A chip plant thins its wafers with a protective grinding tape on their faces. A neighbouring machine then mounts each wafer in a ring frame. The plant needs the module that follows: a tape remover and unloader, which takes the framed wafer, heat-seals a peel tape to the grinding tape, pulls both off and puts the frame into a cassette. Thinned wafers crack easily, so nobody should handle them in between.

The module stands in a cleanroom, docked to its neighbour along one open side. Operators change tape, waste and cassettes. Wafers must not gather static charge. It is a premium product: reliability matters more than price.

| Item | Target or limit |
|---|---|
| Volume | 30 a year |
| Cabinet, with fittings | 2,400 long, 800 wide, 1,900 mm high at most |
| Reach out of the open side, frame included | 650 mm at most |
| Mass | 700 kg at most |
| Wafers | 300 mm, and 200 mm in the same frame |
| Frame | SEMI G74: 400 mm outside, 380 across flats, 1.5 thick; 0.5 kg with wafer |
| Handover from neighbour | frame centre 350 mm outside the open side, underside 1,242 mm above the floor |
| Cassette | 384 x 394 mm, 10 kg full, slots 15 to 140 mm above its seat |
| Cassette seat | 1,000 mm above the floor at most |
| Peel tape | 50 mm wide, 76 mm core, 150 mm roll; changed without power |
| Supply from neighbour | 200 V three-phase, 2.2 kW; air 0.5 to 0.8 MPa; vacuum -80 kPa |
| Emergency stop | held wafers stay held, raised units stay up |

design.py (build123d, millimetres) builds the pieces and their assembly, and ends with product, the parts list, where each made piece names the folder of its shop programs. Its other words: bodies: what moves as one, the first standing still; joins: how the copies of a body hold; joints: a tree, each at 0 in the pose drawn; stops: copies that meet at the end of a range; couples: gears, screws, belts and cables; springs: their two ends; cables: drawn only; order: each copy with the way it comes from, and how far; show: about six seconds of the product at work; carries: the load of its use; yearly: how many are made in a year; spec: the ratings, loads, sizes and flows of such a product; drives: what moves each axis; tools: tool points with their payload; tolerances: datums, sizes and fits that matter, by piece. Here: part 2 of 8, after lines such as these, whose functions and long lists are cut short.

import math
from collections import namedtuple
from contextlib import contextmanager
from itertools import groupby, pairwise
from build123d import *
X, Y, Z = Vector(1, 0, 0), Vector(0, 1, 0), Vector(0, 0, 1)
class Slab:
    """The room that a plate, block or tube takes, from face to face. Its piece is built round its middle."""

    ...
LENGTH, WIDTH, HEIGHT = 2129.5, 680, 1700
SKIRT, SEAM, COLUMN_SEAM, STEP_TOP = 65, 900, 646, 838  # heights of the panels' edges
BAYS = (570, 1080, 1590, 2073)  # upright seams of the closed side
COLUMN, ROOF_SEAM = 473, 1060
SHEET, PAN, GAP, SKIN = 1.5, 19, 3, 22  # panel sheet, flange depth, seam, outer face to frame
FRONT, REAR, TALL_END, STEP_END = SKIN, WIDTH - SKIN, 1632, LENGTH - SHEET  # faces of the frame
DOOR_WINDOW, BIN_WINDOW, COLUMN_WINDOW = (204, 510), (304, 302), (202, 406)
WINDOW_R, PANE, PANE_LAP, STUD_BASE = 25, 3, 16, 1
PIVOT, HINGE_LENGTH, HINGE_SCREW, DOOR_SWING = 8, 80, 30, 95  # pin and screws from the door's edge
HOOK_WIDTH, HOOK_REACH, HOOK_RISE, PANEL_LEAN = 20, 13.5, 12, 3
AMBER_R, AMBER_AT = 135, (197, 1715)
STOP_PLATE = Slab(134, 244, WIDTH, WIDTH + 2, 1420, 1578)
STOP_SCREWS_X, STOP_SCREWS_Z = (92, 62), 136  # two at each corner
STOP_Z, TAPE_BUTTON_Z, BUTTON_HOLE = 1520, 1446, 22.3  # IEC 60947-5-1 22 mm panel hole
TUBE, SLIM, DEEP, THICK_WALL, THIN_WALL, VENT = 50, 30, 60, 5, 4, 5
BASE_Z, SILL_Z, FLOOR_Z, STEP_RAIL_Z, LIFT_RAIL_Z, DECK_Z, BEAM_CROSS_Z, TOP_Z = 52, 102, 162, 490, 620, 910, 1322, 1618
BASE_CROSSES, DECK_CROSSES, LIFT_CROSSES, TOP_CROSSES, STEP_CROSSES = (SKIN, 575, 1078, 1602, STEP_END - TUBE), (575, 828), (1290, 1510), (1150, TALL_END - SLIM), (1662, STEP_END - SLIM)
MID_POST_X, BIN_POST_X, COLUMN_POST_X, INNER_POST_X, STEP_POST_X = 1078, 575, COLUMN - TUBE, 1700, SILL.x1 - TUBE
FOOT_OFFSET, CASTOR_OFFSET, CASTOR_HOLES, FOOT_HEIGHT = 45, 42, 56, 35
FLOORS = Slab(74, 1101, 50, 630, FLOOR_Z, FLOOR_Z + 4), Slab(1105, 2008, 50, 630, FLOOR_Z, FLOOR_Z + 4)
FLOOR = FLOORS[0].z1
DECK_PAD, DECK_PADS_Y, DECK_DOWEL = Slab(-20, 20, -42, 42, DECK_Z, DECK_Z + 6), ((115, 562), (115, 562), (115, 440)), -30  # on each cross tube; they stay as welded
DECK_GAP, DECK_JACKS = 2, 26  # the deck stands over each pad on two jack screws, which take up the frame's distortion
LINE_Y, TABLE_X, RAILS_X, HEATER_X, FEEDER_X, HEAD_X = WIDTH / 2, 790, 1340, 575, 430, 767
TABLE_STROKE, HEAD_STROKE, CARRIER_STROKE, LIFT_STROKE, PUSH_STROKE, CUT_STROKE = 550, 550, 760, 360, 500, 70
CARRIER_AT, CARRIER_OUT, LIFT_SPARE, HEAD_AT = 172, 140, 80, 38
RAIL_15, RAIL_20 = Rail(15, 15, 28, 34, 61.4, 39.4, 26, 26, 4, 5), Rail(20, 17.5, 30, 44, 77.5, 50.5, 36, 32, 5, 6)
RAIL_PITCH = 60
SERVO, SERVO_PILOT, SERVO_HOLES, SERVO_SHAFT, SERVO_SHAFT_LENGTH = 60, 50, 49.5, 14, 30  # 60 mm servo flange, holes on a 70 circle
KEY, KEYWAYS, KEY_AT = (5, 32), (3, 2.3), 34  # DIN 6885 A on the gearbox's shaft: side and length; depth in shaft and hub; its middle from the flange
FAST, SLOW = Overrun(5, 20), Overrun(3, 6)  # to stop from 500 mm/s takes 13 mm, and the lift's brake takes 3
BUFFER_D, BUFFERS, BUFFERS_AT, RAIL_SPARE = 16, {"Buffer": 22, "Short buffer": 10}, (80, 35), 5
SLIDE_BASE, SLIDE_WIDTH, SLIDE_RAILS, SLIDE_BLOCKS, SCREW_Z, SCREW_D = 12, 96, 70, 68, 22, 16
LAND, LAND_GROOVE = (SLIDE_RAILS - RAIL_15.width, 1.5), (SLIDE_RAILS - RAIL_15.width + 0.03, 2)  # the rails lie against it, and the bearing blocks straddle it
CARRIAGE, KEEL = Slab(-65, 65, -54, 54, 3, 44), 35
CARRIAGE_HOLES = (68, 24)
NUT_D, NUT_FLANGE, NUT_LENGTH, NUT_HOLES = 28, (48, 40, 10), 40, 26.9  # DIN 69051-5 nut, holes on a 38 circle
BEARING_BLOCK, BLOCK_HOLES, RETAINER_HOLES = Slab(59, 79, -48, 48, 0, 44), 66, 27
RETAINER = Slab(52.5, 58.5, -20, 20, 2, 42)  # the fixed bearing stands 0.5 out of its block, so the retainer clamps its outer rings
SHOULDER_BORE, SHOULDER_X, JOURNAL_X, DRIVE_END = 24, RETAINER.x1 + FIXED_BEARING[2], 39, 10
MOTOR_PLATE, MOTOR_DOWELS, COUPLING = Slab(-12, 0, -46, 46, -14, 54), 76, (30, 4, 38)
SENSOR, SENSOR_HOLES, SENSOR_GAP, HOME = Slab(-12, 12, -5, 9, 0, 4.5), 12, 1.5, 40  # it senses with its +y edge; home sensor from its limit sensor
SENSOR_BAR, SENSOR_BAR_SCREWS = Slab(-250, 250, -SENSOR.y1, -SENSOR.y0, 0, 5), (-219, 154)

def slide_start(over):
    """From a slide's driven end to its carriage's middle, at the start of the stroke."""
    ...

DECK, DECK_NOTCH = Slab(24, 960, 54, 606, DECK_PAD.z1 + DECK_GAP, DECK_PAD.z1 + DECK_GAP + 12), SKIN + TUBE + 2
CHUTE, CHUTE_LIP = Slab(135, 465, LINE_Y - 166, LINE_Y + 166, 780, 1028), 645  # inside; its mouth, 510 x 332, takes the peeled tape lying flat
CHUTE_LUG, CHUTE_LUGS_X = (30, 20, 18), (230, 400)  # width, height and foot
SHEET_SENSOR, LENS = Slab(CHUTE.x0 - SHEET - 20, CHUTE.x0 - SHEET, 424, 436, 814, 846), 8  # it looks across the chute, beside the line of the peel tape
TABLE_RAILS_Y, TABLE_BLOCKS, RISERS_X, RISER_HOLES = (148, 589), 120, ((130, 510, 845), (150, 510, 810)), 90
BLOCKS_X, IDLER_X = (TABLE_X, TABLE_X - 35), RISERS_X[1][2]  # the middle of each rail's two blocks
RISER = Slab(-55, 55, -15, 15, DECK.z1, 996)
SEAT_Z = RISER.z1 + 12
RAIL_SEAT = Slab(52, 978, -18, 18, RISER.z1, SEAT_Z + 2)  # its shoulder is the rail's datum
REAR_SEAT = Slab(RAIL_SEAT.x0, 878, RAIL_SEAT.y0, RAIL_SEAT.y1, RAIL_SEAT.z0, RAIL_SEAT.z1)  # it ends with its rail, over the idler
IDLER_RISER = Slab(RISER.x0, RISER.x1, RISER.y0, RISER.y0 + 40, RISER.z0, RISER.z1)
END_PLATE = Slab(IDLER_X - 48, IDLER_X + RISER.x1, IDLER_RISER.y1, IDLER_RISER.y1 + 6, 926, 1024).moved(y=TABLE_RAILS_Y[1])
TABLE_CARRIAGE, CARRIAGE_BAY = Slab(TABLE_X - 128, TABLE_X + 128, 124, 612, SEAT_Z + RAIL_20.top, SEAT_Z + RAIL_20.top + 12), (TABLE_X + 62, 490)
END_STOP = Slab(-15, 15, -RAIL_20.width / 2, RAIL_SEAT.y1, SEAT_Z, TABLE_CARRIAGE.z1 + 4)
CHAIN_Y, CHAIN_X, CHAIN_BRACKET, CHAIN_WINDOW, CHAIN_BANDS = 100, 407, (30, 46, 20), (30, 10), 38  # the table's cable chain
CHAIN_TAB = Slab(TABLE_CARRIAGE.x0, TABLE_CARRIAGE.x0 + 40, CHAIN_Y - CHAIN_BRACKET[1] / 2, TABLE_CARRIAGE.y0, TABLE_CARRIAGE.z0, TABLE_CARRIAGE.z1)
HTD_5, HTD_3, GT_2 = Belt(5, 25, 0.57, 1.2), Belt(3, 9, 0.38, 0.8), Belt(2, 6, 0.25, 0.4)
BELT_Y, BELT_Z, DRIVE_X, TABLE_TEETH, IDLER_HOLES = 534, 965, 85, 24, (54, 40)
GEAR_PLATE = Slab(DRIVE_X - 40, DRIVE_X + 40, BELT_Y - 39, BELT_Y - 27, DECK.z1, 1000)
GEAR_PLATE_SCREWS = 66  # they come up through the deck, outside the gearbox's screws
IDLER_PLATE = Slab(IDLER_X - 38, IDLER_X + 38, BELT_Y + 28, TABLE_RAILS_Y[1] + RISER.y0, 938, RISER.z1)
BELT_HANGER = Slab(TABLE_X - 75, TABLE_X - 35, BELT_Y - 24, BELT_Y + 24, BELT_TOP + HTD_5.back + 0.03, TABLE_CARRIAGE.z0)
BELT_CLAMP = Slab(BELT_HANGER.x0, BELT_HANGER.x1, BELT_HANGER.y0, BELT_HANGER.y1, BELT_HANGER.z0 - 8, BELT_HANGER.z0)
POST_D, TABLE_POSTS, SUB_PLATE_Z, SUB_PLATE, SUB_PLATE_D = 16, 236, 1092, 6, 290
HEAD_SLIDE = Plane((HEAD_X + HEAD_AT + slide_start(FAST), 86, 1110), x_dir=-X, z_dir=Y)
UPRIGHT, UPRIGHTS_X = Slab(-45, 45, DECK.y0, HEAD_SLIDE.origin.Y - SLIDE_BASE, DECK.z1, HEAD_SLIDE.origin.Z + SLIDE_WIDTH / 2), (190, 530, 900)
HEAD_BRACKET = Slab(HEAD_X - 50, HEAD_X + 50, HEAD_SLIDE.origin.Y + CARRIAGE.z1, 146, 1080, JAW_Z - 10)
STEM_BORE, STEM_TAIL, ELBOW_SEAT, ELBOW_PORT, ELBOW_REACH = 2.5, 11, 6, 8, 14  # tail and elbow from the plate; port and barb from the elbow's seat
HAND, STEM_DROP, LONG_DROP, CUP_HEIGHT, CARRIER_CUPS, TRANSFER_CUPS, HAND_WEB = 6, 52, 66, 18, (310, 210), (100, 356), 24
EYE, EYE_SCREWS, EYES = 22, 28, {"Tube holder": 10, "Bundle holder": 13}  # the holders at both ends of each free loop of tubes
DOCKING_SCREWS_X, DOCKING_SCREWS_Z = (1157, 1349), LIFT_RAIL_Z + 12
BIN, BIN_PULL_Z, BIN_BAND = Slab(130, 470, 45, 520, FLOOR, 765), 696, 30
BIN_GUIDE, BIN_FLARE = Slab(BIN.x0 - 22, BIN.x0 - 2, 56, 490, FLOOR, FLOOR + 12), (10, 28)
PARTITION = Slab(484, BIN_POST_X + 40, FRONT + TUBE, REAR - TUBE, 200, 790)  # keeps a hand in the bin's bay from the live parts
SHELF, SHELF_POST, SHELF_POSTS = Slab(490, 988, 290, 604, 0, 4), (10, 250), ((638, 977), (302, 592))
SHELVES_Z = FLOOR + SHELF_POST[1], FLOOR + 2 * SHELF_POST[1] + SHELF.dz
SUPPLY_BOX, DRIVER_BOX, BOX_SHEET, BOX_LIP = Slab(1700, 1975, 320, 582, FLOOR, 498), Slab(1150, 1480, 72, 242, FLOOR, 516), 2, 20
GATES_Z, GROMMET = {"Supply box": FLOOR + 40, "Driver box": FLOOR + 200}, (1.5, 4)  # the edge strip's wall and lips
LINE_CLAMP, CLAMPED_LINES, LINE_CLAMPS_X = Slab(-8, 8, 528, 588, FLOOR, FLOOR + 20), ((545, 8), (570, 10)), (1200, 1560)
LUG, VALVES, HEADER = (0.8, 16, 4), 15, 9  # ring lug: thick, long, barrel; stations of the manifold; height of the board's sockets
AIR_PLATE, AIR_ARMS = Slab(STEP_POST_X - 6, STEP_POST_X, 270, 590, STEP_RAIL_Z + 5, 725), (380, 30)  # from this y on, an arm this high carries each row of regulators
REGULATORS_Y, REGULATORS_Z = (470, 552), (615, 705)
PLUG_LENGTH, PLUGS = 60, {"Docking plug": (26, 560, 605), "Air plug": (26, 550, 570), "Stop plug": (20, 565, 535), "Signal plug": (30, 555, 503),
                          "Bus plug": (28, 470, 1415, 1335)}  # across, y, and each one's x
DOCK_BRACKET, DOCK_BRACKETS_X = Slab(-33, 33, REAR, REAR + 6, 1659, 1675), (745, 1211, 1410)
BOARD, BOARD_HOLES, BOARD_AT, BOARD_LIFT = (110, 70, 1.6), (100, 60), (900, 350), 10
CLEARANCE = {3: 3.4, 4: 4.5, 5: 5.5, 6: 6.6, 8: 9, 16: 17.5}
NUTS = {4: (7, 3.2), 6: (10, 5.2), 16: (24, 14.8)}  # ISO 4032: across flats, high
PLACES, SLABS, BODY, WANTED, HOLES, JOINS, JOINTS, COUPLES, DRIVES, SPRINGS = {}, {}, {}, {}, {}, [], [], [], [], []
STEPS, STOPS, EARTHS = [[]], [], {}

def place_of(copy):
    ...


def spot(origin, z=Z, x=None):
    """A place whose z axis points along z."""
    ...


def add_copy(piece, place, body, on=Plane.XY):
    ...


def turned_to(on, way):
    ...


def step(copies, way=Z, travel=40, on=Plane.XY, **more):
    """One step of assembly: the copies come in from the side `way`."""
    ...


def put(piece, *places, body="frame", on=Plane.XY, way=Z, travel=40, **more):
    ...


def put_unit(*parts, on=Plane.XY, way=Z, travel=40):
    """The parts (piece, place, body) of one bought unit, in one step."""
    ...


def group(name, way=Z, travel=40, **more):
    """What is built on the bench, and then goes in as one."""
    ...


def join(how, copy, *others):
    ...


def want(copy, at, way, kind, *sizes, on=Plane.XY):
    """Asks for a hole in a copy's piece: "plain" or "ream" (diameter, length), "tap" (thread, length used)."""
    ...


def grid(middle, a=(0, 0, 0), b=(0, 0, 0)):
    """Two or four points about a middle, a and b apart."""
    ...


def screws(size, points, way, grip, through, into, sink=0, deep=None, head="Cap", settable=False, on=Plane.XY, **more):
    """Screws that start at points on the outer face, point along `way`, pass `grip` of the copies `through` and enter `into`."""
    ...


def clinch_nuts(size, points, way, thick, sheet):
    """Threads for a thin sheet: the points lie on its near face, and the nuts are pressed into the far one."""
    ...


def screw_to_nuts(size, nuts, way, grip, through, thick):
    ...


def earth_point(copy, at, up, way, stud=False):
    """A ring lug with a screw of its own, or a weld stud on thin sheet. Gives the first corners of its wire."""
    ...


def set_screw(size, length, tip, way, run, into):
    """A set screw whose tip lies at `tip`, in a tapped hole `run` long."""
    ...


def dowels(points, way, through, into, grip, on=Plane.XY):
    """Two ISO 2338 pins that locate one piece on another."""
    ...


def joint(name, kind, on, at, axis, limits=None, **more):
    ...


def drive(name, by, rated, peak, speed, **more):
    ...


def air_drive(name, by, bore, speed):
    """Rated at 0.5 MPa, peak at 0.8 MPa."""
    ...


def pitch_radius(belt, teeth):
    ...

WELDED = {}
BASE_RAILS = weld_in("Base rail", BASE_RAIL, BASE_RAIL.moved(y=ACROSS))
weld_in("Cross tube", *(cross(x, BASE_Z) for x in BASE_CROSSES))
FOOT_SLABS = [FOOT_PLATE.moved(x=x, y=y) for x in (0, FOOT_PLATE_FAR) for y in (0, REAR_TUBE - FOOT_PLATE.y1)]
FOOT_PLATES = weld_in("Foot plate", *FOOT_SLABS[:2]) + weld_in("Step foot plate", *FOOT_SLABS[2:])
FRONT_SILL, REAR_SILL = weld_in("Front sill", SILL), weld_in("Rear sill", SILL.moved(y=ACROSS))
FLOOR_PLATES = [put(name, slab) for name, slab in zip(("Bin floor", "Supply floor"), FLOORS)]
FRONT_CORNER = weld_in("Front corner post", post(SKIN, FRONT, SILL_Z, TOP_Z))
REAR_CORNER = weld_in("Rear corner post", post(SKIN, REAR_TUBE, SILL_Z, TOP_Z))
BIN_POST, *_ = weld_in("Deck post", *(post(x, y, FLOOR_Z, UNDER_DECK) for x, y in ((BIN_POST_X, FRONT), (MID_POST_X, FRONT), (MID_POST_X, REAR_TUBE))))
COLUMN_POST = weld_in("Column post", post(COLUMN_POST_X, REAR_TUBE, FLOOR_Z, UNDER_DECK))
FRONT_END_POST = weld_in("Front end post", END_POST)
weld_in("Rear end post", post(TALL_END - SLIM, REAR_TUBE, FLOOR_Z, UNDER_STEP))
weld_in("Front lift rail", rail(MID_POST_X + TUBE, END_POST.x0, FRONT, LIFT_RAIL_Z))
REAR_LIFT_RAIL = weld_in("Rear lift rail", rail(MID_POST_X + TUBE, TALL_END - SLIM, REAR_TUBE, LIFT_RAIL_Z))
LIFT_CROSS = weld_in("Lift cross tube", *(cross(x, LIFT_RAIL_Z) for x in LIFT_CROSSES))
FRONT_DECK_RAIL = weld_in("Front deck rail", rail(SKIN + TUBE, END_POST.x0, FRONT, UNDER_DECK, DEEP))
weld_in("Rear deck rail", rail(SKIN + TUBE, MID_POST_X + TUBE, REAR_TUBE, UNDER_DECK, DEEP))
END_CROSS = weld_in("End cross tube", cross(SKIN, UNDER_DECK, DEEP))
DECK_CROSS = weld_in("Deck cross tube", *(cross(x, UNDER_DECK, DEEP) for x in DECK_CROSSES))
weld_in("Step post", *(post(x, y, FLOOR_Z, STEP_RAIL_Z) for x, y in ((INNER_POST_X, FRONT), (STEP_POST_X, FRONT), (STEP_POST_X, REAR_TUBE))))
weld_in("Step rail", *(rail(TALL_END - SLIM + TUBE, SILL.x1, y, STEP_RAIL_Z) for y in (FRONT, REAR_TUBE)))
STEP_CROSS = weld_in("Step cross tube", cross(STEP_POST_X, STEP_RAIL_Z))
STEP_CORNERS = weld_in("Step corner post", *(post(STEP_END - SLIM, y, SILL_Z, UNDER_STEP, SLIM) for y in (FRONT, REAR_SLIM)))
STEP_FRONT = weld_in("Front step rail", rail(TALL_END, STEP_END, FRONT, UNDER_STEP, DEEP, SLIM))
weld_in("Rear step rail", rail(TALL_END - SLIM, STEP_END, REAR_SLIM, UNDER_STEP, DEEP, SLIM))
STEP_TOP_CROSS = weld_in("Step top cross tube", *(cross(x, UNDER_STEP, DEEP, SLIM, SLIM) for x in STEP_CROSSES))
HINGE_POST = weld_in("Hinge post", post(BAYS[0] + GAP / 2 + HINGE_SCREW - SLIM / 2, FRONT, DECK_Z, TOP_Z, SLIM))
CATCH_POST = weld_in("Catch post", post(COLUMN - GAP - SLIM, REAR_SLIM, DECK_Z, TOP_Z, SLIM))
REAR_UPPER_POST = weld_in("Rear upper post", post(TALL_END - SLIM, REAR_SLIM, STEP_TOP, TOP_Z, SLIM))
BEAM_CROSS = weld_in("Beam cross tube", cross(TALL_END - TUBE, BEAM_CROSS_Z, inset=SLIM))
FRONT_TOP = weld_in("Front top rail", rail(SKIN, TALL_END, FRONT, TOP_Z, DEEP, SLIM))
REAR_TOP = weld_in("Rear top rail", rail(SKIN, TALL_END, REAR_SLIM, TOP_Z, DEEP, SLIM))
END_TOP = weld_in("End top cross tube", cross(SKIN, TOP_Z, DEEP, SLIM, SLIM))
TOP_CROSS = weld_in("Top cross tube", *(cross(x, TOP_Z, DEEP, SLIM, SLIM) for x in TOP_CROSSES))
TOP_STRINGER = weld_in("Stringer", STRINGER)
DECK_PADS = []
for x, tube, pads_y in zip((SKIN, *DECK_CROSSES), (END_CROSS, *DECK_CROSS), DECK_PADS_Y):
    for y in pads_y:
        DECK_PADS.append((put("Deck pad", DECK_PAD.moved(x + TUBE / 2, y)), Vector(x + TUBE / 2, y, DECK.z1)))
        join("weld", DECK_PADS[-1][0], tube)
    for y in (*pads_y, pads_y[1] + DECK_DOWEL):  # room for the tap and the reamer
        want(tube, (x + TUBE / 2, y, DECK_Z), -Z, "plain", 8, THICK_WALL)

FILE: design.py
# ---- Outside: each panel and door lies on a plane whose z points into the cabinet and whose y points up
Panel = namedtuple("Panel", "plane width height")


def side_panel(x0, x1, z0, z1, y=0):
    inward = -Y if y else Y
    return Panel(Plane(((x0 + x1) / 2, y, (z0 + z1) / 2), x_dir=Z.cross(inward), z_dir=inward), x1 - x0, z1 - z0)


def end_panel(z0, z1):
    return Panel(Plane((0, WIDTH / 2, (z0 + z1) / 2), x_dir=Y, z_dir=X), REAR - FRONT, z1 - z0)


def roof_panel(x0, x1):
    return Panel(Plane(((x0 + x1) / 2, WIDTH / 2, HEIGHT), x_dir=X, z_dir=-Z), x1 - x0, REAR - FRONT)


HALF, SCREW_LOW, SCREW_HIGH, END_SCREWS_Y = GAP / 2, 870, 1640, (228, 478)
LOWER_PANELS = [side_panel(BAYS[k] + HALF, BAYS[k + 1] - HALF, SKIRT, SEAM - HALF) for k in (0, 1)]
STEP_PANEL = side_panel(BAYS[2] + HALF, BAYS[3] - HALF, SKIRT, STEP_TOP - 0.5)
# piece, panel, the tube that its hooks are welded to, its screws and the tubes that they enter
HUNG = [
    *(("Lower panel", p, BASE_RAILS[0], [((p.plane.origin.X + s * 153, 0, SCREW_LOW), FRONT_DECK_RAIL) for s in (-1, 1)]) for p in LOWER_PANELS),
    ("Step panel", STEP_PANEL, BASE_RAILS[0], [((STEP_PANEL.plane.origin.X + s * 139, 0, STEP_TOP - DEEP / 2), STEP_FRONT) for s in (-1, 1)]),
    ("Column panel", side_panel(0, COLUMN, SKIRT, COLUMN_SEAM - HALF, WIDTH), BASE_RAILS[1], [((60, WIDTH, 615), REAR_CORNER), ((448, WIDTH, 615), COLUMN_POST)]),
    ("Lower end panel", end_panel(SKIRT, SEAM - HALF), "Cross tube-1", [((0, y, SCREW_LOW), END_CROSS) for y in END_SCREWS_Y]),
    ("Upper end panel", end_panel(SEAM + HALF, HEIGHT), END_CROSS, [((0, y, SCREW_HIGH), END_TOP) for y in END_SCREWS_Y]),
    ("Upper panel", side_panel(0, BAYS[0] - HALF, SEAM + HALF, HEIGHT), FRONT_DECK_RAIL, [((x, 0, SCREW_HIGH), FRONT_TOP) for x in (200, 405)]),
    *((name, p, None, [((p.plane.origin.X + s * (p.width / 2 - 100), y, HEIGHT), tube) for s in (-1, 1) for y, tube in ((FRONT + SLIM / 2, FRONT_TOP), (REAR - SLIM / 2, REAR_TOP))])
      for name, p in (("Long roof", roof_panel(SKIN, ROOF_SEAM - HALF)), ("Short roof", roof_panel(ROOF_SEAM + HALF, TALL_END - 2)))),
]
PANELS = {name: panel for name, panel, *_ in HUNG}
for _, panel, tube, _ in HUNG:
    for side in (-1, 1) if tube else ():
        hook = Plane((side * panel.width / 4, -panel.height / 2 - SHEET, SKIN - HOOK_REACH / 2), x_dir=-X, z_dir=Y)
        join("weld", put("Panel hook", hook.location, on=panel.plane, way=-Z), tube)

# ---- Earth points on the frame
EARTHS["supply"] = earth_point(FLOOR_PLATES[1], (1930, 150, FLOOR), Z, X)
EARTHS["transformer"] = earth_point(FLOOR_PLATES[1], (1120, 596, FLOOR), Z, X)
EARTHS["table"] = earth_point(FRONT_DECK_RAIL, (450, FRONT + TUBE, DECK_Z - DEEP / 2), Y, -X)
EARTHS["column"] = earth_point(REAR_CORNER, (SKIN + TUBE, REAR - TUBE / 2, 1240), X, -Y)
SHELF_EARTHS_X = {"lower shelf": 700, "upper shelf": 665}
for name, x in SHELF_EARTHS_X.items():
    EARTHS[name + " floor"] = earth_point(FLOOR_PLATES[0], (x, 190, FLOOR), Z, Y)
EARTHS["lift rail"] = earth_point(REAR_LIFT_RAIL, (1215, REAR - 15, LIFT_RAIL_Z + TUBE), Z, -X)

# ---- Feet and castors
for plate, slab, outward in zip(FOOT_PLATES, FOOT_SLABS, (-1, -1, 1, 1)):
    at = Vector(slab.x + outward * FOOT_OFFSET, slab.y, 0)
    want(plate, at + Z * slab.z0, Z, "plain", CLEARANCE[16], slab.dz)
    with group(f"foot of {plate}".replace("-", " "), -Z, 70):
        put("Levelling foot", at + Z * FOOT_HEIGHT)
        put("Nut M16", at + Z * (slab.z0 - NUTS[16][1]), travel=60)
    put("Nut M16", at + Z * slab.z1, travel=30)
    at = Vector(slab.x - outward * CASTOR_OFFSET, slab.y, slab.z0)
    screws(6, grid(at - Z * 3, X * CASTOR_HOLES, Y * CASTOR_HOLES), Z, 3, put("Castor", at, way=-Z), plate, deep=13)

# ---- Electrics and air. A unit's size is (length, width, height); it has a foot 3 thick at each end of its length
UNIT_FOOT, TRANSFORMER_HOLES = 12, 150
UNITS = {
    "Transformer": (190, 180, 230), "Breaker": (60, 54, 70), "Branch breaker": (60, 54, 70), "Heater protector": (60, 36, 70),
    "Servo driver": (130, 50, 160), "Power supply": (130, 55, 125),
    "Controller": (110, 70, 90), "Terminal unit": (130, 80, 62), "Valve manifold": (160, 80, 75), "Heater controller": (80, 45, 60),
    "Solid state relay": (45, 40, 28), "Safety relay": (75, 25, 90), "Contactor": (65, 45, 80), "Stepper driver": (60, 45, 30),
    "Regulator": (50, 45, 75), "Valve block": (100, 30, 30), "Vacuum switch": (42, 30, 25), "Dump valve": (60, 45, 70), "Pressure switch": (30, 30, 35),
    "Shutter switch": (26, 14, 16), "Vacuum block": (64, 24, 17),
}


def mount(piece, place, into, on=Plane.XY, rows=0):
    """A bought unit, screwed down by its two feet."""
    seat = Plane(on.location * place)
    copy = put(piece, Location(), body=BODY[into], on=seat, travel=20)
    screws(4, grid(Z * 3, X * (UNITS[piece][0] + UNIT_FOOT), Y * rows), -Z, 3, copy, into, deep=5, on=seat)
    return copy


mount("Transformer", Pos(SUPPLY_BOX.x, SUPPLY_BOX.y - 25, FLOOR), FLOOR_PLATES[1], rows=TRANSFORMER_HOLES)
mount("Breaker", Pos(SUPPLY_BOX.x, 150, FLOOR), FLOOR_PLATES[1])  # behind the step panel
DRIVERS_X = [DRIVER_BOX.x0 + 42 + 60 * k for k in range(5)]
for piece, x in zip(["Servo driver"] * 4 + ["Power supply"], DRIVERS_X):
    mount(piece, spot((x, DRIVER_BOX.y, FLOOR), x=Y), FLOOR_PLATES[1])
for name, box, from_above in (("Supply box", SUPPLY_BOX, True), ("Driver box", DRIVER_BOX, False)):
    nuts = []
    for y, inward in ((box.y0, Y), (box.y1, -Y)):
        on = Plane(spot((box.x, y, box.z), inward, Z.cross(inward)))
        with group(f"{name.lower()} wall {len(nuts)}", Z if from_above else -inward, 750):
            wall = put(name + " wall", Location(), on=on)
            nuts += clinch_nuts(4, grid(Vector(box.x, y, box.z1) + inward * 13, X * (box.dx - 100)), -Z, BOX_SHEET, wall)
            put("Gate grommet", spot((-box.dx / 2, GATES_Z[name] - box.z, box.dy / 2), X, Z), on=on, in_place="threaded")  # a strip, pressed on round the edge
        screws(4, grid(Vector(box.x, y, FLOOR + BOX_SHEET) - inward * 12, X * (box.dx - 80)), -Z, BOX_SHEET, wall, FLOOR_PLATES[1], deep=6, head="Button")
    lid = put(name + " lid", Slab(box.x0, box.x1, box.y0, box.y1, box.z1, box.z1 + BOX_SHEET), path=[[0, 0, 400]] if from_above else [[0, 0, 15], [0, 600, 0]])
    screw_to_nuts(4, nuts, -Z, BOX_SHEET, lid, BOX_SHEET)
for at in grid((DRIVER_BOX.x, DRIVER_BOX.y0 - 12, FLOOR_Z), X * (DRIVER_BOX.dx - 80)):  # room for the tips of two of the box's screws
    want(FRONT_SILL, at, -Z, "plain", 8, THICK_WALL)
for x in LINE_CLAMPS_X:
    screws(4, grid((x, LINE_CLAMP.y, LINE_CLAMP.z1), Y * (LINE_CLAMP.dy - 12)), -Z, LINE_CLAMP.dz, put("Line clamp", LINE_CLAMP.moved(x=x)), FLOOR_PLATES[1], deep=5)

with group("air panel", -X, 20):
    air_plate = put("Air plate", AIR_PLATE)
    REGULATORS = [(y, z) for z in REGULATORS_Z for y in REGULATORS_Y]
    for y, z in REGULATORS:
        mount("Regulator", spot((AIR_PLATE.x0, y, z), -X), air_plate)
    DUMP_Y = 325
    for piece, (_, z) in zip(("Dump valve", "Pressure switch"), REGULATORS[::2]):
        mount(piece, spot((AIR_PLATE.x0, DUMP_Y, z), -X), air_plate)
screws(5, grid((AIR_PLATE.x0, DUMP_Y, STEP_RAIL_Z + TUBE / 2), Y * 80), X, AIR_PLATE.dx, air_plate, STEP_CROSS)

for x, up in ((BIN_GUIDE.x, Z), (2 * BIN.x - BIN_GUIDE.x, -Z)):  # the second is the first turned over
    guide = put("Bin guide", spot((x, BIN_GUIDE.y, BIN_GUIDE.z), up, Y.cross(up)))
    screws(4, grid((x, BIN_GUIDE.y, BIN_GUIDE.z1), Y * 340), -Z, BIN_GUIDE.dz, guide, FLOOR_PLATES[0], deep=5)
BIN_STOP = Slab(BIN.x - 100, BIN.x + 100, BIN.y1, BIN.y1 + 20, FLOOR, BIN_GUIDE.z1)
screws(4, grid((BIN.x, BIN_STOP.y, BIN_STOP.z1), X * 160), -Z, BIN_STOP.dz, put("Bin stop", BIN_STOP), FLOOR_PLATES[0], deep=5)
partition = put("Partition", spot((PARTITION.x0, PARTITION.y, PARTITION.z), X, Y), way=X, travel=150)
for tube, x, y, way in ((BIN_POST, BIN_POST_X, PARTITION.y0, -Y), (COLUMN_POST, COLUMN_POST_X, PARTITION.y1, Y)):
    screws(4, grid(Vector(x + TUBE / 2, y, PARTITION.z) - way * SHEET, Z * 460), way, SHEET, partition, tube, head="Button")
CORNERS = [Vector(x, y, 0) for x in SHELF_POSTS[0] for y in SHELF_POSTS[1]]


def shelf_posts(below, z, gap):
    """Four posts, each on a stud that stands in `below`."""
    posts = []
    for corner, holder in zip(CORNERS, below):
        want(holder, corner + Z * (z - gap), -Z, "tap", 4, 8)
        put("Set screw M4x20", corner + Z * (z - gap + 12), travel=25)
        posts.append(put("Shelf post", corner + Z * z, travel=20))
        want(posts[-1], corner + Z * z, Z, "tap", 4, 12)
        want(posts[-1], corner + Z * (z + SHELF_POST[1]), -Z, "tap", 4, 8)
    return posts


LOWER_POSTS = shelf_posts([FLOOR_PLATES[0]] * 4, FLOOR, 0)
with group("lower shelf", travel=20):
    LOWER_SHELF, z = put("Lower shelf", SHELF.moved(z=SHELVES_Z[0])), SHELVES_Z[0] + SHELF.dz
    for corner in CORNERS:
        want(LOWER_SHELF, corner + Z * z, -Z, "plain", CLEARANCE[4], SHELF.dz)
    for piece, x, y in (("Terminal unit", 835, 480), ("Terminal unit", 560, 505), ("Controller", 700, 530), ("Stepper driver", 945, 470), ("Branch breaker", 800, 345),
                        ("Contactor", 735, 350), ("Contactor", 672, 350), ("Safety relay", 600, 350), ("Safety relay", 555, 350)):  # the second relay is the cassette gate's
        mount(piece, spot((x, y, z), x=Y), LOWER_SHELF)
    EARTHS["lower shelf"] = earth_point(LOWER_SHELF, (SHELF_EARTHS_X["lower shelf"], SHELF.y0 + 15, z), Z, -Y)
    BOARD_PLACE = Vector(*BOARD_AT, z + BOARD_LIFT)
    standoffs = []
    for at in grid((*BOARD_AT, z), X * BOARD_HOLES[0], Y * BOARD_HOLES[1]):
        want(LOWER_SHELF, at, -Z, "tap", 3, 6)
        standoffs.append((put("Board standoff", at, travel=10), at))
    board = put("Interface board", BOARD_PLACE)
    for standoff, at in standoffs:
        screws(3, [at + Z * (BOARD_LIFT + BOARD[2])], -Z, BOARD[2], board, standoff, deep=5)
UPPER_POSTS = shelf_posts(LOWER_POSTS, z, SHELF.dz)
with group("upper shelf", travel=20):
    UPPER_SHELF, z = put("Upper shelf", SHELF.moved(z=SHELVES_Z[1])), SHELVES_Z[1] + SHELF.dz
    mount("Valve manifold", Pos(880, 440, z), UPPER_SHELF)
    EARTHS["upper shelf"] = earth_point(UPPER_SHELF, (SHELF_EARTHS_X["upper shelf"], SHELF.y0 + 15, z), Z, -Y)
    for piece, x, y in (("Terminal unit", 660, 500), ("Terminal unit", 550, 500), ("Heater controller", 530, 355), ("Heater controller", 590, 355), ("Solid state relay", 700, 355), ("Solid state relay", 750, 355), ("Heater protector", 815, 345)):
        mount(piece, spot((x, y, z), x=Y), UPPER_SHELF)
for corner, holder in zip(CORNERS, UPPER_POSTS):
    screws(4, [corner + Z * z], -Z, SHELF.dz, UPPER_SHELF, holder)

for piece, (d, y, *plugs_x) in PLUGS.items():  # undocked, they lie on the floor plate; no kind fits another's socket
    for x in plugs_x:
        join("rests", put(piece, spot((x, y, FLOOR + d / 2), Y)), FLOOR_PLATES[x > FLOORS[1].x0])
for x in DOCK_BRACKETS_X:
    slab = DOCK_BRACKET.moved(x=x)
    bracket = put("Docking bracket", slab, way=Y)
    want(bracket, (x, slab.y1, slab.z), -Y, "ream", 6, slab.dy)
    screws(4, grid((x, slab.y1, slab.z), X * 46), -Y, slab.dy, bracket, REAR_TOP, deep=6)
screws(4, [(x, REAR, DOCKING_SCREWS_Z) for x in DOCKING_SCREWS_X], -Y, 0, [], REAR_LIFT_RAIL, head="Button")  # undocked, they are kept in their holes

DUCT = (30, 50)  # slotted trunking: wide, high
for piece, at, up, tube in (("Grey duct", (LIFT_CROSSES[0] + TUBE / 2, 290, LIFT_RAIL_Z + TUBE), Z, LIFT_CROSS[0]), ("Black duct", (TOP_CROSSES[1] + SLIM / 2, LINE_Y, TOP_Z), -Z, TOP_CROSS[1])):
    screws(4, grid(Vector(at) + up * 2, Y * 300), -up, 2, put(piece, spot(at, up, Y), way=up, travel=15), tube, deep=6, head="Button")

# ---- Units that several axes share


def linear_guide(name, size, seat, middle, length, blocks, body, on=Plane.XY):
    """A profile rail along x, screwed to its seat, with its blocks at the given x."""
    x, y, z = middle
    copies = put_unit((name + " rail", middle, BODY[seat]), *((name + " block", (at, y, z), body) for at in blocks), on=on)
    count = int((length - 14) // RAIL_PITCH) + 1
    points = [(x + (k - (count - 1) / 2) * RAIL_PITCH, y, z + size.height) for k in range(count)]
    block_step = STEPS[-1][-1]["put"]
    del block_step[1:]
    screws(size.screw, points, -Z, size.height, copies[0], seat, sink=size.screw + 2, deep=8, on=on)
    for copy, at in zip(copies[:0:-1], blocks[::-1]):
        step([copy], -X, at - x + length / 2 + size.block_length, on)
    return [(copy, Vector(at, y, z + size.top)) for copy, at in zip(copies[1:], blocks)]


def screw_to_blocks(size, blocks, carriage, thick, sink, on=Plane.XY):
    for block, top in blocks:
        screws(size.screw, grid(top + Z * thick, X * size.hole_x, Y * size.hole_y), -Z, thick, carriage, block, sink=sink, deep=size.deep - 0.5, on=on)


def buffers(piece, points, way, seat, on=Plane.XY):
    """Urethane stops that look along `way`, and are struck end on."""
    for point in points:
        want(seat, point, -way, "tap", 4, 8, on=on)
    put(piece, *(spot(point, way) for point in points), on=on, way=way, travel=12)


def sensors(middle, span, up, toward, seat, on=Plane.XY):
    """Two limit sensors, `span` apart, and the home sensor. They see the steel of the guide blocks."""
    for along in (-span / 2, HOME - span / 2, span / 2):
        face = Plane(on.location * spot(Vector(middle) + X * along, up, toward.cross(up)))
        sensor = put("Proximity sensor", Location(), on=face, travel=10)
        screws(3, grid(Z * SENSOR.dz, X * SENSOR_HOLES), -Z, SENSOR.dz, sensor, seat, sink=3, on=face)


def line_holder(piece, at, up, along, into, sheet=None):
    """Grips the lines at one end of a free loop. Gives the middle of its eye."""
    on = Plane(spot(at, up, along.cross(up)))
    holder = put(piece, Location(), body=BODY[into], on=on, travel=15)
    screws(4, grid(Z * 3, X * EYE_SCREWS), -Z, 3 + SHEET * bool(sheet), [holder, sheet] if sheet else holder, into, deep=5.5, head="Button", on=on)
    return on.from_local_coords(Z * EYE)


CUP_SETS = {}


def cup_set(stem, plate, middle, along, across, thick, drop, up=Z):
    """Four bellows cups on stems through a plate. The two of each side, `along` apart, face each other with their elbows."""
    body = BODY[plate]
    for point in grid(middle, along, across):
        on = Plane(spot(point, up, along * math.copysign(1, (middle - point).dot(along))))
        want(plate, point, up, "plain", CLEARANCE[6], thick)
        want(put(stem, Location(), body=body, on=on, way=-Z), Z * (CUP_HEIGHT - drop), Z, "tap", 5, 5, on=on)
        put("Nut M6", Z * thick, body=body, on=on, travel=20)
        put("Stem elbow", Z * (thick + ELBOW_SEAT), body=body, on=on, travel=12)
        put("Vacuum cup", Z * (CUP_HEIGHT - drop), body=body, on=on, way=-Z, travel=10)
    CUP_SETS[body] = middle + up * (thick + ELBOW_SEAT + ELBOW_PORT), along, across


def wafer_sensor(plate, at, up, thick):
    """It looks away from `up`, and its cap lies on the plate's other side."""
    want(plate, at, up, "plain", 16.5, thick)
    put("Wafer sensor", spot(at, up), body=BODY[plate], way=-up)
    put("Sensor cap", spot(at + up * thick, up), body=BODY[plate], way=up)


def bearing(piece, place, fixed, turning, outer_turns=False, on=Plane.XY, way=Z, travel=20):
    outer, inner = (turning, fixed) if outer_turns else (fixed, turning)
    return put_unit((piece + " outer ring", place, outer), (piece + " inner ring", place, inner), on=on, way=way, travel=travel)


def servo(piece, place, turning, into, on=Plane.XY):
    seat = Plane(on.location * place)
    parts = put_unit((piece + " case", Location(), BODY[into]), (piece + " shaft", Location(), turning), on=seat, way=-Z, travel=60)
    screws(4, grid(-Z * 7, X * SERVO_HOLES, Y * SERVO_HOLES), Z, 7, parts[0], into, deep=7, on=seat)
    return parts


SLIDES = {}


def screw_slide(name, on, stroke, lead, at, over=FAST, width=SLIDE_WIDTH, start=0, after=None):
    """Base, rails, carriage, ball screw and bearings; `at` is how far the carriage stands from the start of its stroke."""
    title, turning, u, middle = name.capitalize(), name + " screw", slide_start(over) + at, slide_start(over) + stroke / 2
    swept = stroke + CARRIAGE.dx + 2 * over.buffer
    length, rail_length = middle + swept / 2 + BUFFERS["Short buffer"] + BEARING_BLOCK.dx, swept + 2 * RAIL_SPARE
    SLIDES[title] = length, rail_length, start
    base = put(title + " base", Slab(start, length, -width / 2, width / 2, -SLIDE_BASE, LAND[1]), on=on)
    blocks = [block for y in (-SLIDE_RAILS / 2, SLIDE_RAILS / 2) for block in linear_guide(
        title, RAIL_15, base, (middle, y, 0), rail_length, (u - SLIDE_BLOCKS / 2, u + SLIDE_BLOCKS / 2), name, on)]
    carriage = put("Carriage", CARRIAGE.moved(x=u), body=name, on=on)
    screw_to_blocks(RAIL_15, blocks, carriage, CARRIAGE.z1 - RAIL_15.top, 8.5, on)
    axis = Plane(on.location * spot((0, 0, SCREW_Z), X, Y))
    screw, nut = put_unit((title + " ball screw", Location(), turning), (title + " ball nut", (0, 0, u + CARRIAGE.x0), name), on=axis, way=-Z, travel=length)
    screws(5, grid((0, 0, u + CARRIAGE.x0 - NUT_FLANGE[2]), X * NUT_HOLES, Y * NUT_HOLES), Z, NUT_FLANGE[2], nut, carriage, on=axis)
    block = put("Bearing block", BEARING_BLOCK, on=on, way=-X, travel=80)
    screws(5, grid((BEARING_BLOCK.x, 0, BEARING_BLOCK.z1), Y * BLOCK_HOLES), -Z, BEARING_BLOCK.dz, block, base, sink=5.5, on=on)
    _, inner = bearing("Paired bearing", (0, 0, RETAINER.x1), "frame", turning, on=axis, way=-Z, travel=70)
    retainer = put("Bearing retainer", RETAINER, on=on, way=-X, travel=60)
    screws(4, grid((0, 0, RETAINER.x0), X * RETAINER_HOLES, Y * RETAINER_HOLES), Z, BEARING_BLOCK.x0 - RETAINER.x0, retainer, block, deep=8, on=axis)
    put("Lock nut", spot((0, 0, RETAINER.x1), -Z), body=turning, on=axis, way=-Z, travel=50)
    end = put("End block", BEARING_BLOCK.moved(x=length - BEARING_BLOCK.x1), on=on, way=X)
    screws(5, grid((length - BEARING_BLOCK.dx / 2, 0, BEARING_BLOCK.z1), Y * BLOCK_HOLES), -Z, BEARING_BLOCK.dz, end, base, sink=5.5, on=on)
    _, far_inner = bearing("Floating bearing", (0, 0, length - BEARING_BLOCK.dx + 4), "frame", turning, on=axis)  # its outer ring slides in the block
    join("press", screw, inner, far_inner)  # the screw is sold with k5 journals, drawn at their nominal size
    buffers("Buffer", grid((BEARING_BLOCK.x1, 0, BUFFERS_AT[1]), Y * BUFFERS_AT[0]), X, block, on)
    buffers("Short buffer", grid((length - BEARING_BLOCK.dx, 0, BUFFERS_AT[1]), Y * BUFFERS_AT[0]), -X, end, on)
    span = stroke + SLIDE_BLOCKS + RAIL_15.steel + 2 * over.limit
    if width > SLIDE_WIDTH:
        y = (SLIDE_RAILS + RAIL_15.block_width) / 2 + SENSOR_GAP + SENSOR.y1
        bar = put("Sensor bar", SENSOR_BAR.moved(middle, y), on=on, way=Y, travel=20)
        screws(4, [(middle + x, y + SENSOR_BAR.y, -SLIDE_BASE) for x in SENSOR_BAR_SCREWS], Z, SLIDE_BASE, base, bar, deep=4.5, on=on)
        sensors((middle, y, SENSOR_BAR.z1), span, Z, -Y, bar, on)
    else:
        sensors((middle, -width / 2, -SLIDE_BASE / 2), span, -Y, Z, base, on)
    joint(name, "slide", "frame", on.from_local_coords((u, SLIDE_RAILS / 2, RAIL_15.height / 2)), on.x_dir, (-at, stroke - at), **({"after": after} if after else {}))
    joint(turning, "hinge", "frame", axis.from_local_coords((0, 0, SHOULDER_X)), on.x_dir)
    COUPLES.append({"follows": turning, "drive": name, "ratio": -360 / lead, "between": [screw, nut], "unit": True})
    return base, carriage, screw, axis


def screw_drive(name, motor, lead, speed, **more):
    """A 200 W servo gives 0.64 N m rated and 1.9 at its peak; the screw passes 90%."""
    newtons = 2000 * math.pi * 0.9 / lead
    drive(name, motor, round(0.64 * newtons), round(1.9 * newtons), speed, **more)


def direct_drive(name, on, base, screw, axis):
    """Coupling, motor plate and servo, in line with the screw."""
    coupling = put("Coupling", (0, 0, COUPLING[1]), body=name + " screw", on=axis, way=-Z)
    plate = put("Motor plate", MOTOR_PLATE, on=on, way=-X)
    dowels(grid((MOTOR_PLATE.x0, 0, -SLIDE_BASE / 2), Y * MOTOR_DOWELS), X, plate, base, MOTOR_PLATE.dx, on)
    screws(5, grid((MOTOR_PLATE.x0, 0, -SLIDE_BASE / 2), Y * 30), X, MOTOR_PLATE.dx, plate, base, sink=5.5, on=on)
    motor = servo("Servo", Pos(0, 0, MOTOR_PLATE.x0), name + " screw", plate, axis)
    join("clamp", coupling, screw, motor[1])
    return plate, motor


def bolt_guided(size, body, into, seat):
    """Four sunk screws through a guided cylinder's body."""
    points = [(x, -size.thick / 2, z) for x in (-size.mount / 2, size.mount / 2) for z in size.mount_z]
    screws(size.screw, points, Y, size.thick, body, into, sink=size.screw + 1, deep=1.5 * size.screw, on=seat)

def guided(name, size, stroke, at, into, back, out=0, speed=100, used=None, **more):
    """A guided cylinder that pushes down. `at`: its load face when drawn in; `back`: toward the plate that carries it; `used`: where it meets its work."""
    piece, seat = f"Guided cylinder {size.bore}x{stroke}", Plane(at, x_dir=back.cross(Z), z_dir=Z)
    parts = put_unit((piece + " body", Location(), BODY[into]), (piece + " rod", (0, 0, -out), name), on=seat, way=-Y, travel=30)
    bolt_guided(size, parts[0], into, seat)
    joint(name, "slide", BODY[into], Vector(at) + Z * (size.plate + size.gap + 10), -Z, (-out, (used or stroke) - out), **more)
    air_drive(name, parts, size.bore, speed)
    return parts[1]


def hang(size, rod, copies, grip, sink=0, deep=None):
    """Screws a load up against a guided cylinder's end plate."""
    screws(size.screw, grid(-Z * grip, X * size.load[0], Y * size.load[1]), Z, grip, copies, rod, sink=sink, deep=deep or size.plate, on=Plane(place_of(rod)))


def rodless(name, size, stroke, place, into, speed, sink=None, **more):
    """A rodless cylinder along its own x, with the slider at the start of its stroke."""
    piece, seat = f"Rodless cylinder {size.bore}x{stroke}", Plane(place)
    parts = put_unit((piece + " body", Location(), BODY[into]), (piece + " slider", (-stroke / 2, 0, 0), name), on=seat, travel=15)
    screws(size.screw, grid(Z * (size.top - 2), X * (stroke + size.slider + size.cap), Y * size.mount), -Z, size.top - 2, parts[0], into, sink=sink or size.screw + 1, on=seat)
    joint(name, "slide", BODY[into], seat.from_local_coords((-stroke / 2, 0, size.high - 4)), seat.x_dir, (0, stroke), **more)
    air_drive(name, parts, size.bore, speed)
    return parts[1]


def carry(size, slider, copies, grip, sink=0, deep=None, **more):
    """Screws a load onto a rodless cylinder's slider."""
    screws(size.screw, grid(Z * (size.top + grip), X * size.load[0], Y * size.load[1]), -Z, grip, copies, slider, sink=sink, deep=deep or size.top - size.high - 1, on=Plane(place_of(slider)), **more)


def stand_on(piece, points, height, below, thick, size=6):
    """Posts on a plate `thick`, screwed from underneath."""
    posts = [add_copy(piece, point, BODY[below]) for point in points]
    step(posts)
    for copy, point in zip(posts, points):
        screws(size, [Vector(point) - Z * thick], Z, thick, below, copy)
    return [(copy, Vector(point) + Z * height) for copy, point in zip(posts, points)]


def lay_on(posts, copy, thick, size=6, sink=0):
    for holder, top in posts:
        screws(size, [top + Z * thick], -Z, thick, copy, holder, sink=sink)


# ---- Deck and peeling table
DECK_GRIP = DECK.dz + DECK_GAP
with group("deck", travel=160):
    deck = put("Deck plate", DECK)
    for _, at in DECK_PADS:
        for tip in grid(at - Z * DECK_GRIP, X * DECK_JACKS):
            set_screw(8, 16, tip, -Z, DECK_GRIP, deck)
    EARTHS["deck"] = earth_point(deck, (735, DECK.y1 - LUG[1], DECK.z1), Z, Y)
    with group("chute", travel=160):  # it leads the waste past rails and belt, down to the bin's rim
        RAMP_RUN = Vector(CHUTE_LIP - CHUTE.x1, 0, CHUTE.dz)
        ends = put("Chute end", Slab(CHUTE.x0 - SHEET, CHUTE.x0, CHUTE.y0, CHUTE.y1, CHUTE.z0, CHUTE.z1))
        lugs, walls = [], [put("Chute wall", (CHUTE.x, CHUTE.y + way * (CHUTE.dy + SHEET) / 2, CHUTE.z), way=Y * way) for way in (-1, 1)]
        ramp = put("Chute ramp", spot(Vector(CHUTE.x1, CHUTE.y, CHUTE.z0) + RAMP_RUN / 2, Y.cross(RAMP_RUN), RAMP_RUN), way=X)
        for wall, outward in zip(walls, (-Y, Y)):
            for x in CHUTE_LUGS_X:
                at = Vector(x, CHUTE.y, DECK.z1) + outward * (CHUTE.dy / 2 + SHEET)
                lugs.append((put("Chute lug", spot(at + Z * CHUTE_LUG[1] / 2, outward, Z.cross(outward)), way=outward), at + outward * 11 + Z * SHEET))
            join("weld", wall, ends, ramp, *(lug for lug, _ in lugs[-2:]))
    for lug, at in lugs:
        screws(4, [at], -Z, SHEET, lug, deck, head="Button")
    at = Vector(CHUTE.x0, SHEET_SENSOR.y, SHEET_SENSOR.z)  # a peel has failed if no sheet falls past this window
    want(ends, at, -X, "plain", LENS + 2, SHEET)
    screws(3, grid(at, Z * 22), -X, SHEET, ends, put("Sheet sensor", SHEET_SENSOR, way=-X), deep=6.5, head="Button")
    uprights = [put("Upright", UPRIGHT.moved(x=x)) for x in UPRIGHTS_X]
    for upright, x in zip(uprights, UPRIGHTS_X):
        screws(6, [(x + dx, UPRIGHT.y, DECK.z0) for dx in (-32, 0, 32)], Z, DECK.dz, deck, upright, deep=13)
    screws(4, grid((CHAIN_X, CHAIN_Y, DECK.z1 + CHAIN_BRACKET[2]), Y * CHAIN_BANDS), -Z, CHAIN_BRACKET[2], put("Chain bracket", (CHAIN_X, CHAIN_Y, DECK.z1)), deck, deep=10)
    gear_plate = put("Gear plate", GEAR_PLATE)
    screws(6, grid((DRIVE_X, GEAR_PLATE.y, DECK.z0), X * GEAR_PLATE_SCREWS), Z, DECK.dz, deck, gear_plate, deep=8)
    table_motor = servo("Geared servo", spot((DRIVE_X, GEAR_PLATE.y0, BELT_Z), Y), "table pulley", gear_plate)
    # The key takes the torque, and the clamp hub, next to the gear plate, holds the pulley along the shaft
    put("Pulley key", spot((DRIVE_X + SERVO_SHAFT / 2 - KEYWAYS[0], GEAR_PLATE.y0 + KEY_AT, BELT_Z), X), body="table pulley", way=X, travel=10)
    table_pulley = put("Table pulley", spot((DRIVE_X, BELT_Y, BELT_Z), Y), body="table pulley", way=Y, travel=50)
    join("clamp", table_pulley, table_motor[1])
    TABLE_SWEPT, TABLE_MIDDLE = TABLE_STROKE + TABLE_CARRIAGE.dx + 2 * FAST.buffer, TABLE_X - TABLE_STROKE / 2
    TABLE_RAIL_LENGTH, table_blocks = (TABLE_STROKE + TABLE_BLOCKS + RAIL_20.block_length + 2 * (FAST.buffer + RAIL_SPARE)) // 5 * 5, []
    seats = []
    for y, risers_x, blocks_x, piece, slab in zip(TABLE_RAILS_Y, RISERS_X, BLOCKS_X, ("Rail seat", "Rear rail seat"), (RAIL_SEAT, REAR_SEAT)):
        risers = [put("Idler riser", IDLER_RISER.moved(x, y)) if x == IDLER_X else put("Riser", RISER.moved(x, y)) for x in risers_x]
        seats.append(put(piece, slab.moved(y=y)))
        for riser, x in zip(risers, risers_x):
            screws(6, grid((x, y, SEAT_Z), X * RISER_HOLES), -Z, SEAT_Z - DECK.z1, [seats[-1], riser], deck, sink=6.5, deep=11)
        table_blocks += linear_guide("Table", RAIL_20, seats[-1], (blocks_x - TABLE_STROKE / 2, y, SEAT_Z), TABLE_RAIL_LENGTH, (blocks_x - TABLE_BLOCKS / 2, blocks_x + TABLE_BLOCKS / 2), "table")
    for way, seat, seat_y in zip((-X, X), seats, TABLE_RAILS_Y):  # a stop on each seat
        face = Vector(TABLE_MIDDLE, seat_y + END_STOP.y, END_STOP.z) - way * (TABLE_SWEPT / 2 + BUFFERS["Short buffer"])
        stop = put("End stop", spot(face - way * END_STOP.dx / 2, Z, way))
        screws(6, grid(face - way * END_STOP.dx / 2 + Z * END_STOP.dz / 2, Y * END_STOP.dy / 2), -Z, END_STOP.dz, stop, seat, deep=10)
        buffers("Short buffer", [face + Z * (TABLE_CARRIAGE.z - END_STOP.z)], way, stop)
    sensors((blocks_x - TABLE_STROKE / 2, y + RAIL_SEAT.y1, SEAT_Z - 6), TABLE_STROKE + TABLE_BLOCKS + RAIL_20.steel + 2 * FAST.limit, Y, Z, seats[1])
    with group("idler", -Y, 20):
        idler_plate = put("Idler plate", IDLER_PLATE)
        want(idler_plate, (IDLER_X, IDLER_PLATE.y0, BELT_Z), Y, "tap", 10, 11)
        place = spot((IDLER_X, BELT_Y, BELT_Z), Y)
        _, table_idler = put_unit(("Idler axle", place, "frame"), ("Idler wheel", place, "table idler"), way=-Y, travel=20)
    end_plate = put("End plate", END_PLATE, way=Y)  # it slides with the idler, and shields the limit sensor
    screws(5, grid((IDLER_X, END_PLATE.y1, IDLER_PLATE.z), X * IDLER_HOLES[0], Z * IDLER_HOLES[1]), -Y, END_PLATE.y1 - IDLER_PLATE.y1, [end_plate, risers[2]], idler_plate)
    table_belt = put("Table belt", spot((DRIVE_X, BELT_Y, BELT_Z), Y), in_place="wound")
    with group("table"):
        table_carriage = put("Table carriage", TABLE_CARRIAGE, body="table")
        hanger = put("Belt hanger", BELT_HANGER, body="table", way=-Z)
        screws(5, grid((BELT_HANGER.x, BELT_Y, TABLE_CARRIAGE.z1), X * 24), -Z, TABLE_CARRIAGE.dz, table_carriage, hanger)
        bracket = put("Chain bracket", spot((CHAIN_TAB.x, CHAIN_Y, CHAIN_TAB.z0), -Z), body="table", way=-Z)
        screws(4, grid((CHAIN_TAB.x, CHAIN_Y, CHAIN_TAB.z0 - CHAIN_BRACKET[2]), Y * CHAIN_BANDS), Z, CHAIN_BRACKET[2], bracket, table_carriage, deep=10)
        table_posts = stand_on("Table post", grid((TABLE_X, LINE_Y, TABLE_CARRIAGE.z1), X * TABLE_POSTS, Y * TABLE_POSTS), SUB_PLATE_Z - TABLE_CARRIAGE.z1, table_carriage, TABLE_CARRIAGE.dz)
    screw_to_blocks(RAIL_20, table_blocks, table_carriage, TABLE_CARRIAGE.dz, 5.5)
    belt_clamp = put("Belt clamp", BELT_CLAMP, body="table", path=[[0, 0, -8], [-100, 0, 0], [0, 400, 0]])
    screws(4, grid((BELT_CLAMP.x, BELT_Y, BELT_CLAMP.z0), X * 26, Y * 36), Z, BELT_CLAMP.dz, belt_clamp, hanger)
    for x in grid((BELT_CLAMP.x, BELT_Y, DECK.z1), X * 26, Y * 36):  # a driver reaches the belt clamp through the deck
        want(deck, x, -Z, "plain", 10, DECK.dz)
for pad, at in DECK_PADS:  # the deck is levelled to 0.05 on its jack screws, and a screw between each pair locks them
    screws(6, [at], -Z, DECK_GRIP, deck, pad, deep=11)
for pad, at in (DECK_PADS[1], DECK_PADS[-1]):
    dowels([at + Y * DECK_DOWEL], -Z, deck, pad, DECK_GRIP)
joint("table", "slide", "frame", (TABLE_X, y, SEAT_Z + RAIL_20.height / 2), X, (-TABLE_STROKE, 0))
joint("table pulley", "hinge", "frame", (DRIVE_X, GEAR_PLATE.y0, BELT_Z), Y)
joint("table idler", "hinge", "frame", (IDLER_X, BELT_Y, BELT_Z), Y)
COUPLES.append({"follows": "table pulley", "drive": "table", "ratio": 360 / (TABLE_TEETH * HTD_5.pitch), "between": [table_pulley, belt_clamp], "belt": table_belt})
COUPLES.append({"follows": "table idler", "drive": "table pulley", "between": [table_idler, table_pulley], "belt": table_belt})
TABLE_PULL = 10 * 0.9 * 1000 / pitch_radius(HTD_5, TABLE_TEETH)  # newtons for each N m of the 400 W servo
drive("table", table_motor, round(1.27 * TABLE_PULL), round(3.8 * TABLE_PULL), 500)


# ---- Doors: piece, panel, which side (in the panel's x) is hinged, hinges' heights, post, window, pull, catch


def glaze(piece, panel, at, size, sheet, body):
    """A pane behind its opening, on weld studs."""
    points = grid((*at, SHEET), X * (size[0] + PANE_LAP), Y * (size[1] - 2 * WINDOW_R)) + (grid((*at, SHEET), X * (size[0] + PANE_LAP)) if size[1] > 400 else [])
    for stud in put("Weld stud", *points, body=body, on=panel.plane):
        join("weld", stud, sheet)
    pane = put(piece, (*at, SHEET + STUD_BASE), body=body, on=panel.plane)
    for point in points:
        want(pane, point + Z * STUD_BASE, Z, "plain", CLEARANCE[4] + 0.5, PANE, on=panel.plane)
    put("Nut M4", *(point + Z * (STUD_BASE + PANE) for point in points), body=body, on=panel.plane, travel=12)


def on_panel(panel, x, z):
    """Where the cabinet's x and z lie on a side panel."""
    return tuple(panel.plane.to_local_coords(Vector(x, panel.plane.origin.Y, z)))[:2]


Door = namedtuple("Door", "panel side hinges post pane window window_at pull_at catch_at catch_tube earth_z")
DOORS = {
    "Bin door": Door(side_panel(0, BAYS[0] - HALF, SKIRT, SEAM - HALF), 1, (197, 590, 745), FRONT_CORNER, "Bin window", BIN_WINDOW, (296, 636), (516, 515), (520, SCREW_LOW), FRONT_DECK_RAIL, 420),
    "Left door": Door(side_panel(BAYS[0] + HALF, BAYS[1] - HALF, SEAM + HALF, HEIGHT), 1, (1215, 1560), HINGE_POST, "Door window", DOOR_WINDOW, (807, 1241), (1031, 1298), (1035, SCREW_HIGH), FRONT_TOP, 1400),
    "Right door": Door(side_panel(BAYS[1] + HALF, BAYS[2] - HALF, SEAM + HALF, HEIGHT), -1, (1215, 1560), FRONT_END_POST, "Door window", DOOR_WINDOW, (1350, 1241), (1131, 1298), (1125, SCREW_HIGH), FRONT_TOP, 1340),
    "Column door": Door(side_panel(0, COLUMN, COLUMN_SEAM + HALF, HEIGHT, WIDTH), -1, (800, 1387, 1550), REAR_CORNER, "Column window", COLUMN_WINDOW, (246, 1187), (427, 1070), (420, SCREW_HIGH), REAR_TOP, 830),
}
for name, door in DOORS.items():  # each door has an earth strap to its post
    room, aside = WELDED[door.post], door.panel.plane.x_dir * -door.side
    EARTHS[name + " post"] = earth_point(door.post, Vector(room.x, room.y, door.earth_z) + aside * room.dx / 2, aside, -Z)


def fit_door(name):
    door = DOORS[name]
    panel, body, on = door.panel, name.lower(), door.panel.plane
    at = Vector(*on_panel(panel, *door.catch_at), SKIN)
    screws(4, grid(at - Z * 3, X * 36), Z, 3, put("Door catch", spot(at, -Z), on=on, way=-Z), door.catch_tube, on=on)
    pins = [Vector(door.side * (panel.width / 2 - PIVOT), z - on.origin.Z, PIVOT) for z in door.hinges]
    with group(body, turned_to(on, -Z)):
        sheet, leaves = put(name, Location(), body=body, on=on), []
        for pin in pins:
            leaf, moving = put_unit(("Hinge frame leaf", spot(pin, Z, X * -door.side), "frame"), ("Hinge door leaf", spot(pin, Z, X * -door.side), body), on=on)
            join("weld", moving, sheet)
            leaves.append(leaf)
        EARTHS[name] = earth_point(sheet, on.from_local_coords((door.side * (panel.width / 2 - 95), door.earth_z - on.origin.Z, SHEET)), on.z_dir, -Z, stud=True)
        glaze(door.pane, panel, on_panel(panel, *door.window_at), door.window, sheet, body)
        join("snap", put("Pull", (*on_panel(panel, *door.pull_at), 0), body=body, on=on, way=-Z), sheet)
        if name == "Column door":
            join("glue", put("Amber plate", spot((AMBER_AT[0], WIDTH, AMBER_AT[1]), Y, -X), body=body, way=Y), sheet)
            nuts = clinch_nuts(3, [at for x in STOP_SCREWS_X for at in grid((STOP_PLATE.x, WIDTH, STOP_PLATE.z), X * x, Z * STOP_SCREWS_Z)], -Y, SHEET, sheet)
            plate = put("Stop plate", STOP_PLATE, body=body, way=Y)
            screw_to_nuts(3, nuts, -Y, STOP_PLATE.dy, plate, SHEET)
            put("Stop guard", spot((STOP_PLATE.x, STOP_PLATE.y1, STOP_Z), Y), body=body, way=Y)
            for piece, z in (("Emergency stop", STOP_Z), ("Tape button", TAPE_BUTTON_Z)):
                at = Vector(STOP_PLATE.x, STOP_PLATE.y1, z)
                want(plate, at, -Y, "plain", BUTTON_HOLE, STOP_PLATE.dy)
                want(sheet, at - Y * STOP_PLATE.dy, -Y, "plain", 34, SHEET)
                put(piece, spot(at, Y), body=body, way=Y, travel=60)
                put("Button nut", spot(at - Y * STOP_PLATE.dy, -Y), body=body, way=-Y, travel=60)
    for leaf, pin in zip(leaves, pins):
        deep = TUBE if "corner" in door.post else SLIM
        screws(4, grid((door.side * (panel.width / 2 - HINGE_SCREW), pin.Y, SKIN + deep), Y * 50), -Z, deep, door.post, leaf, deep=5, on=on)
    joint(body, "hinge", "frame", on.from_local_coords(pins[0]), Z * -door.side, (0, DOOR_SWING))


# ---- Slide of the peeling head
with group("head slide", path=[[0, 0, 290], [450, 0, 0], [0, 700, 0]]):
    base, carriage, screw, axis = screw_slide("head", HEAD_SLIDE, HEAD_STROKE, 10, HEAD_AT)
    screw_drive("head", direct_drive("head", HEAD_SLIDE, base, screw, axis)[1], 10, 250)
    head_bracket = put("Head bracket", HEAD_BRACKET, body="head", way=Y)
    screws(5, grid((HEAD_X, HEAD_BRACKET.y1, HEAD_SLIDE.origin.Z), X * CARRIAGE_HOLES[0], Z * CARRIAGE_HOLES[1]), -Y, HEAD_BRACKET.dy, head_bracket, carriage, sink=6, deep=6)
for upright, x in zip(uprights, UPRIGHTS_X):
    screws(5, grid((x, UPRIGHT.y0, HEAD_SLIDE.origin.Z), X * 64, Z * 40), Y, UPRIGHT.dy, upright, base, settable=True)  # sets the jaw's height over the chuck
HEAD_EYES = [line_holder("Tube holder", (UPRIGHTS_X[1], UPRIGHT.y, UPRIGHT.z1), Z, Y, uprights[1])]
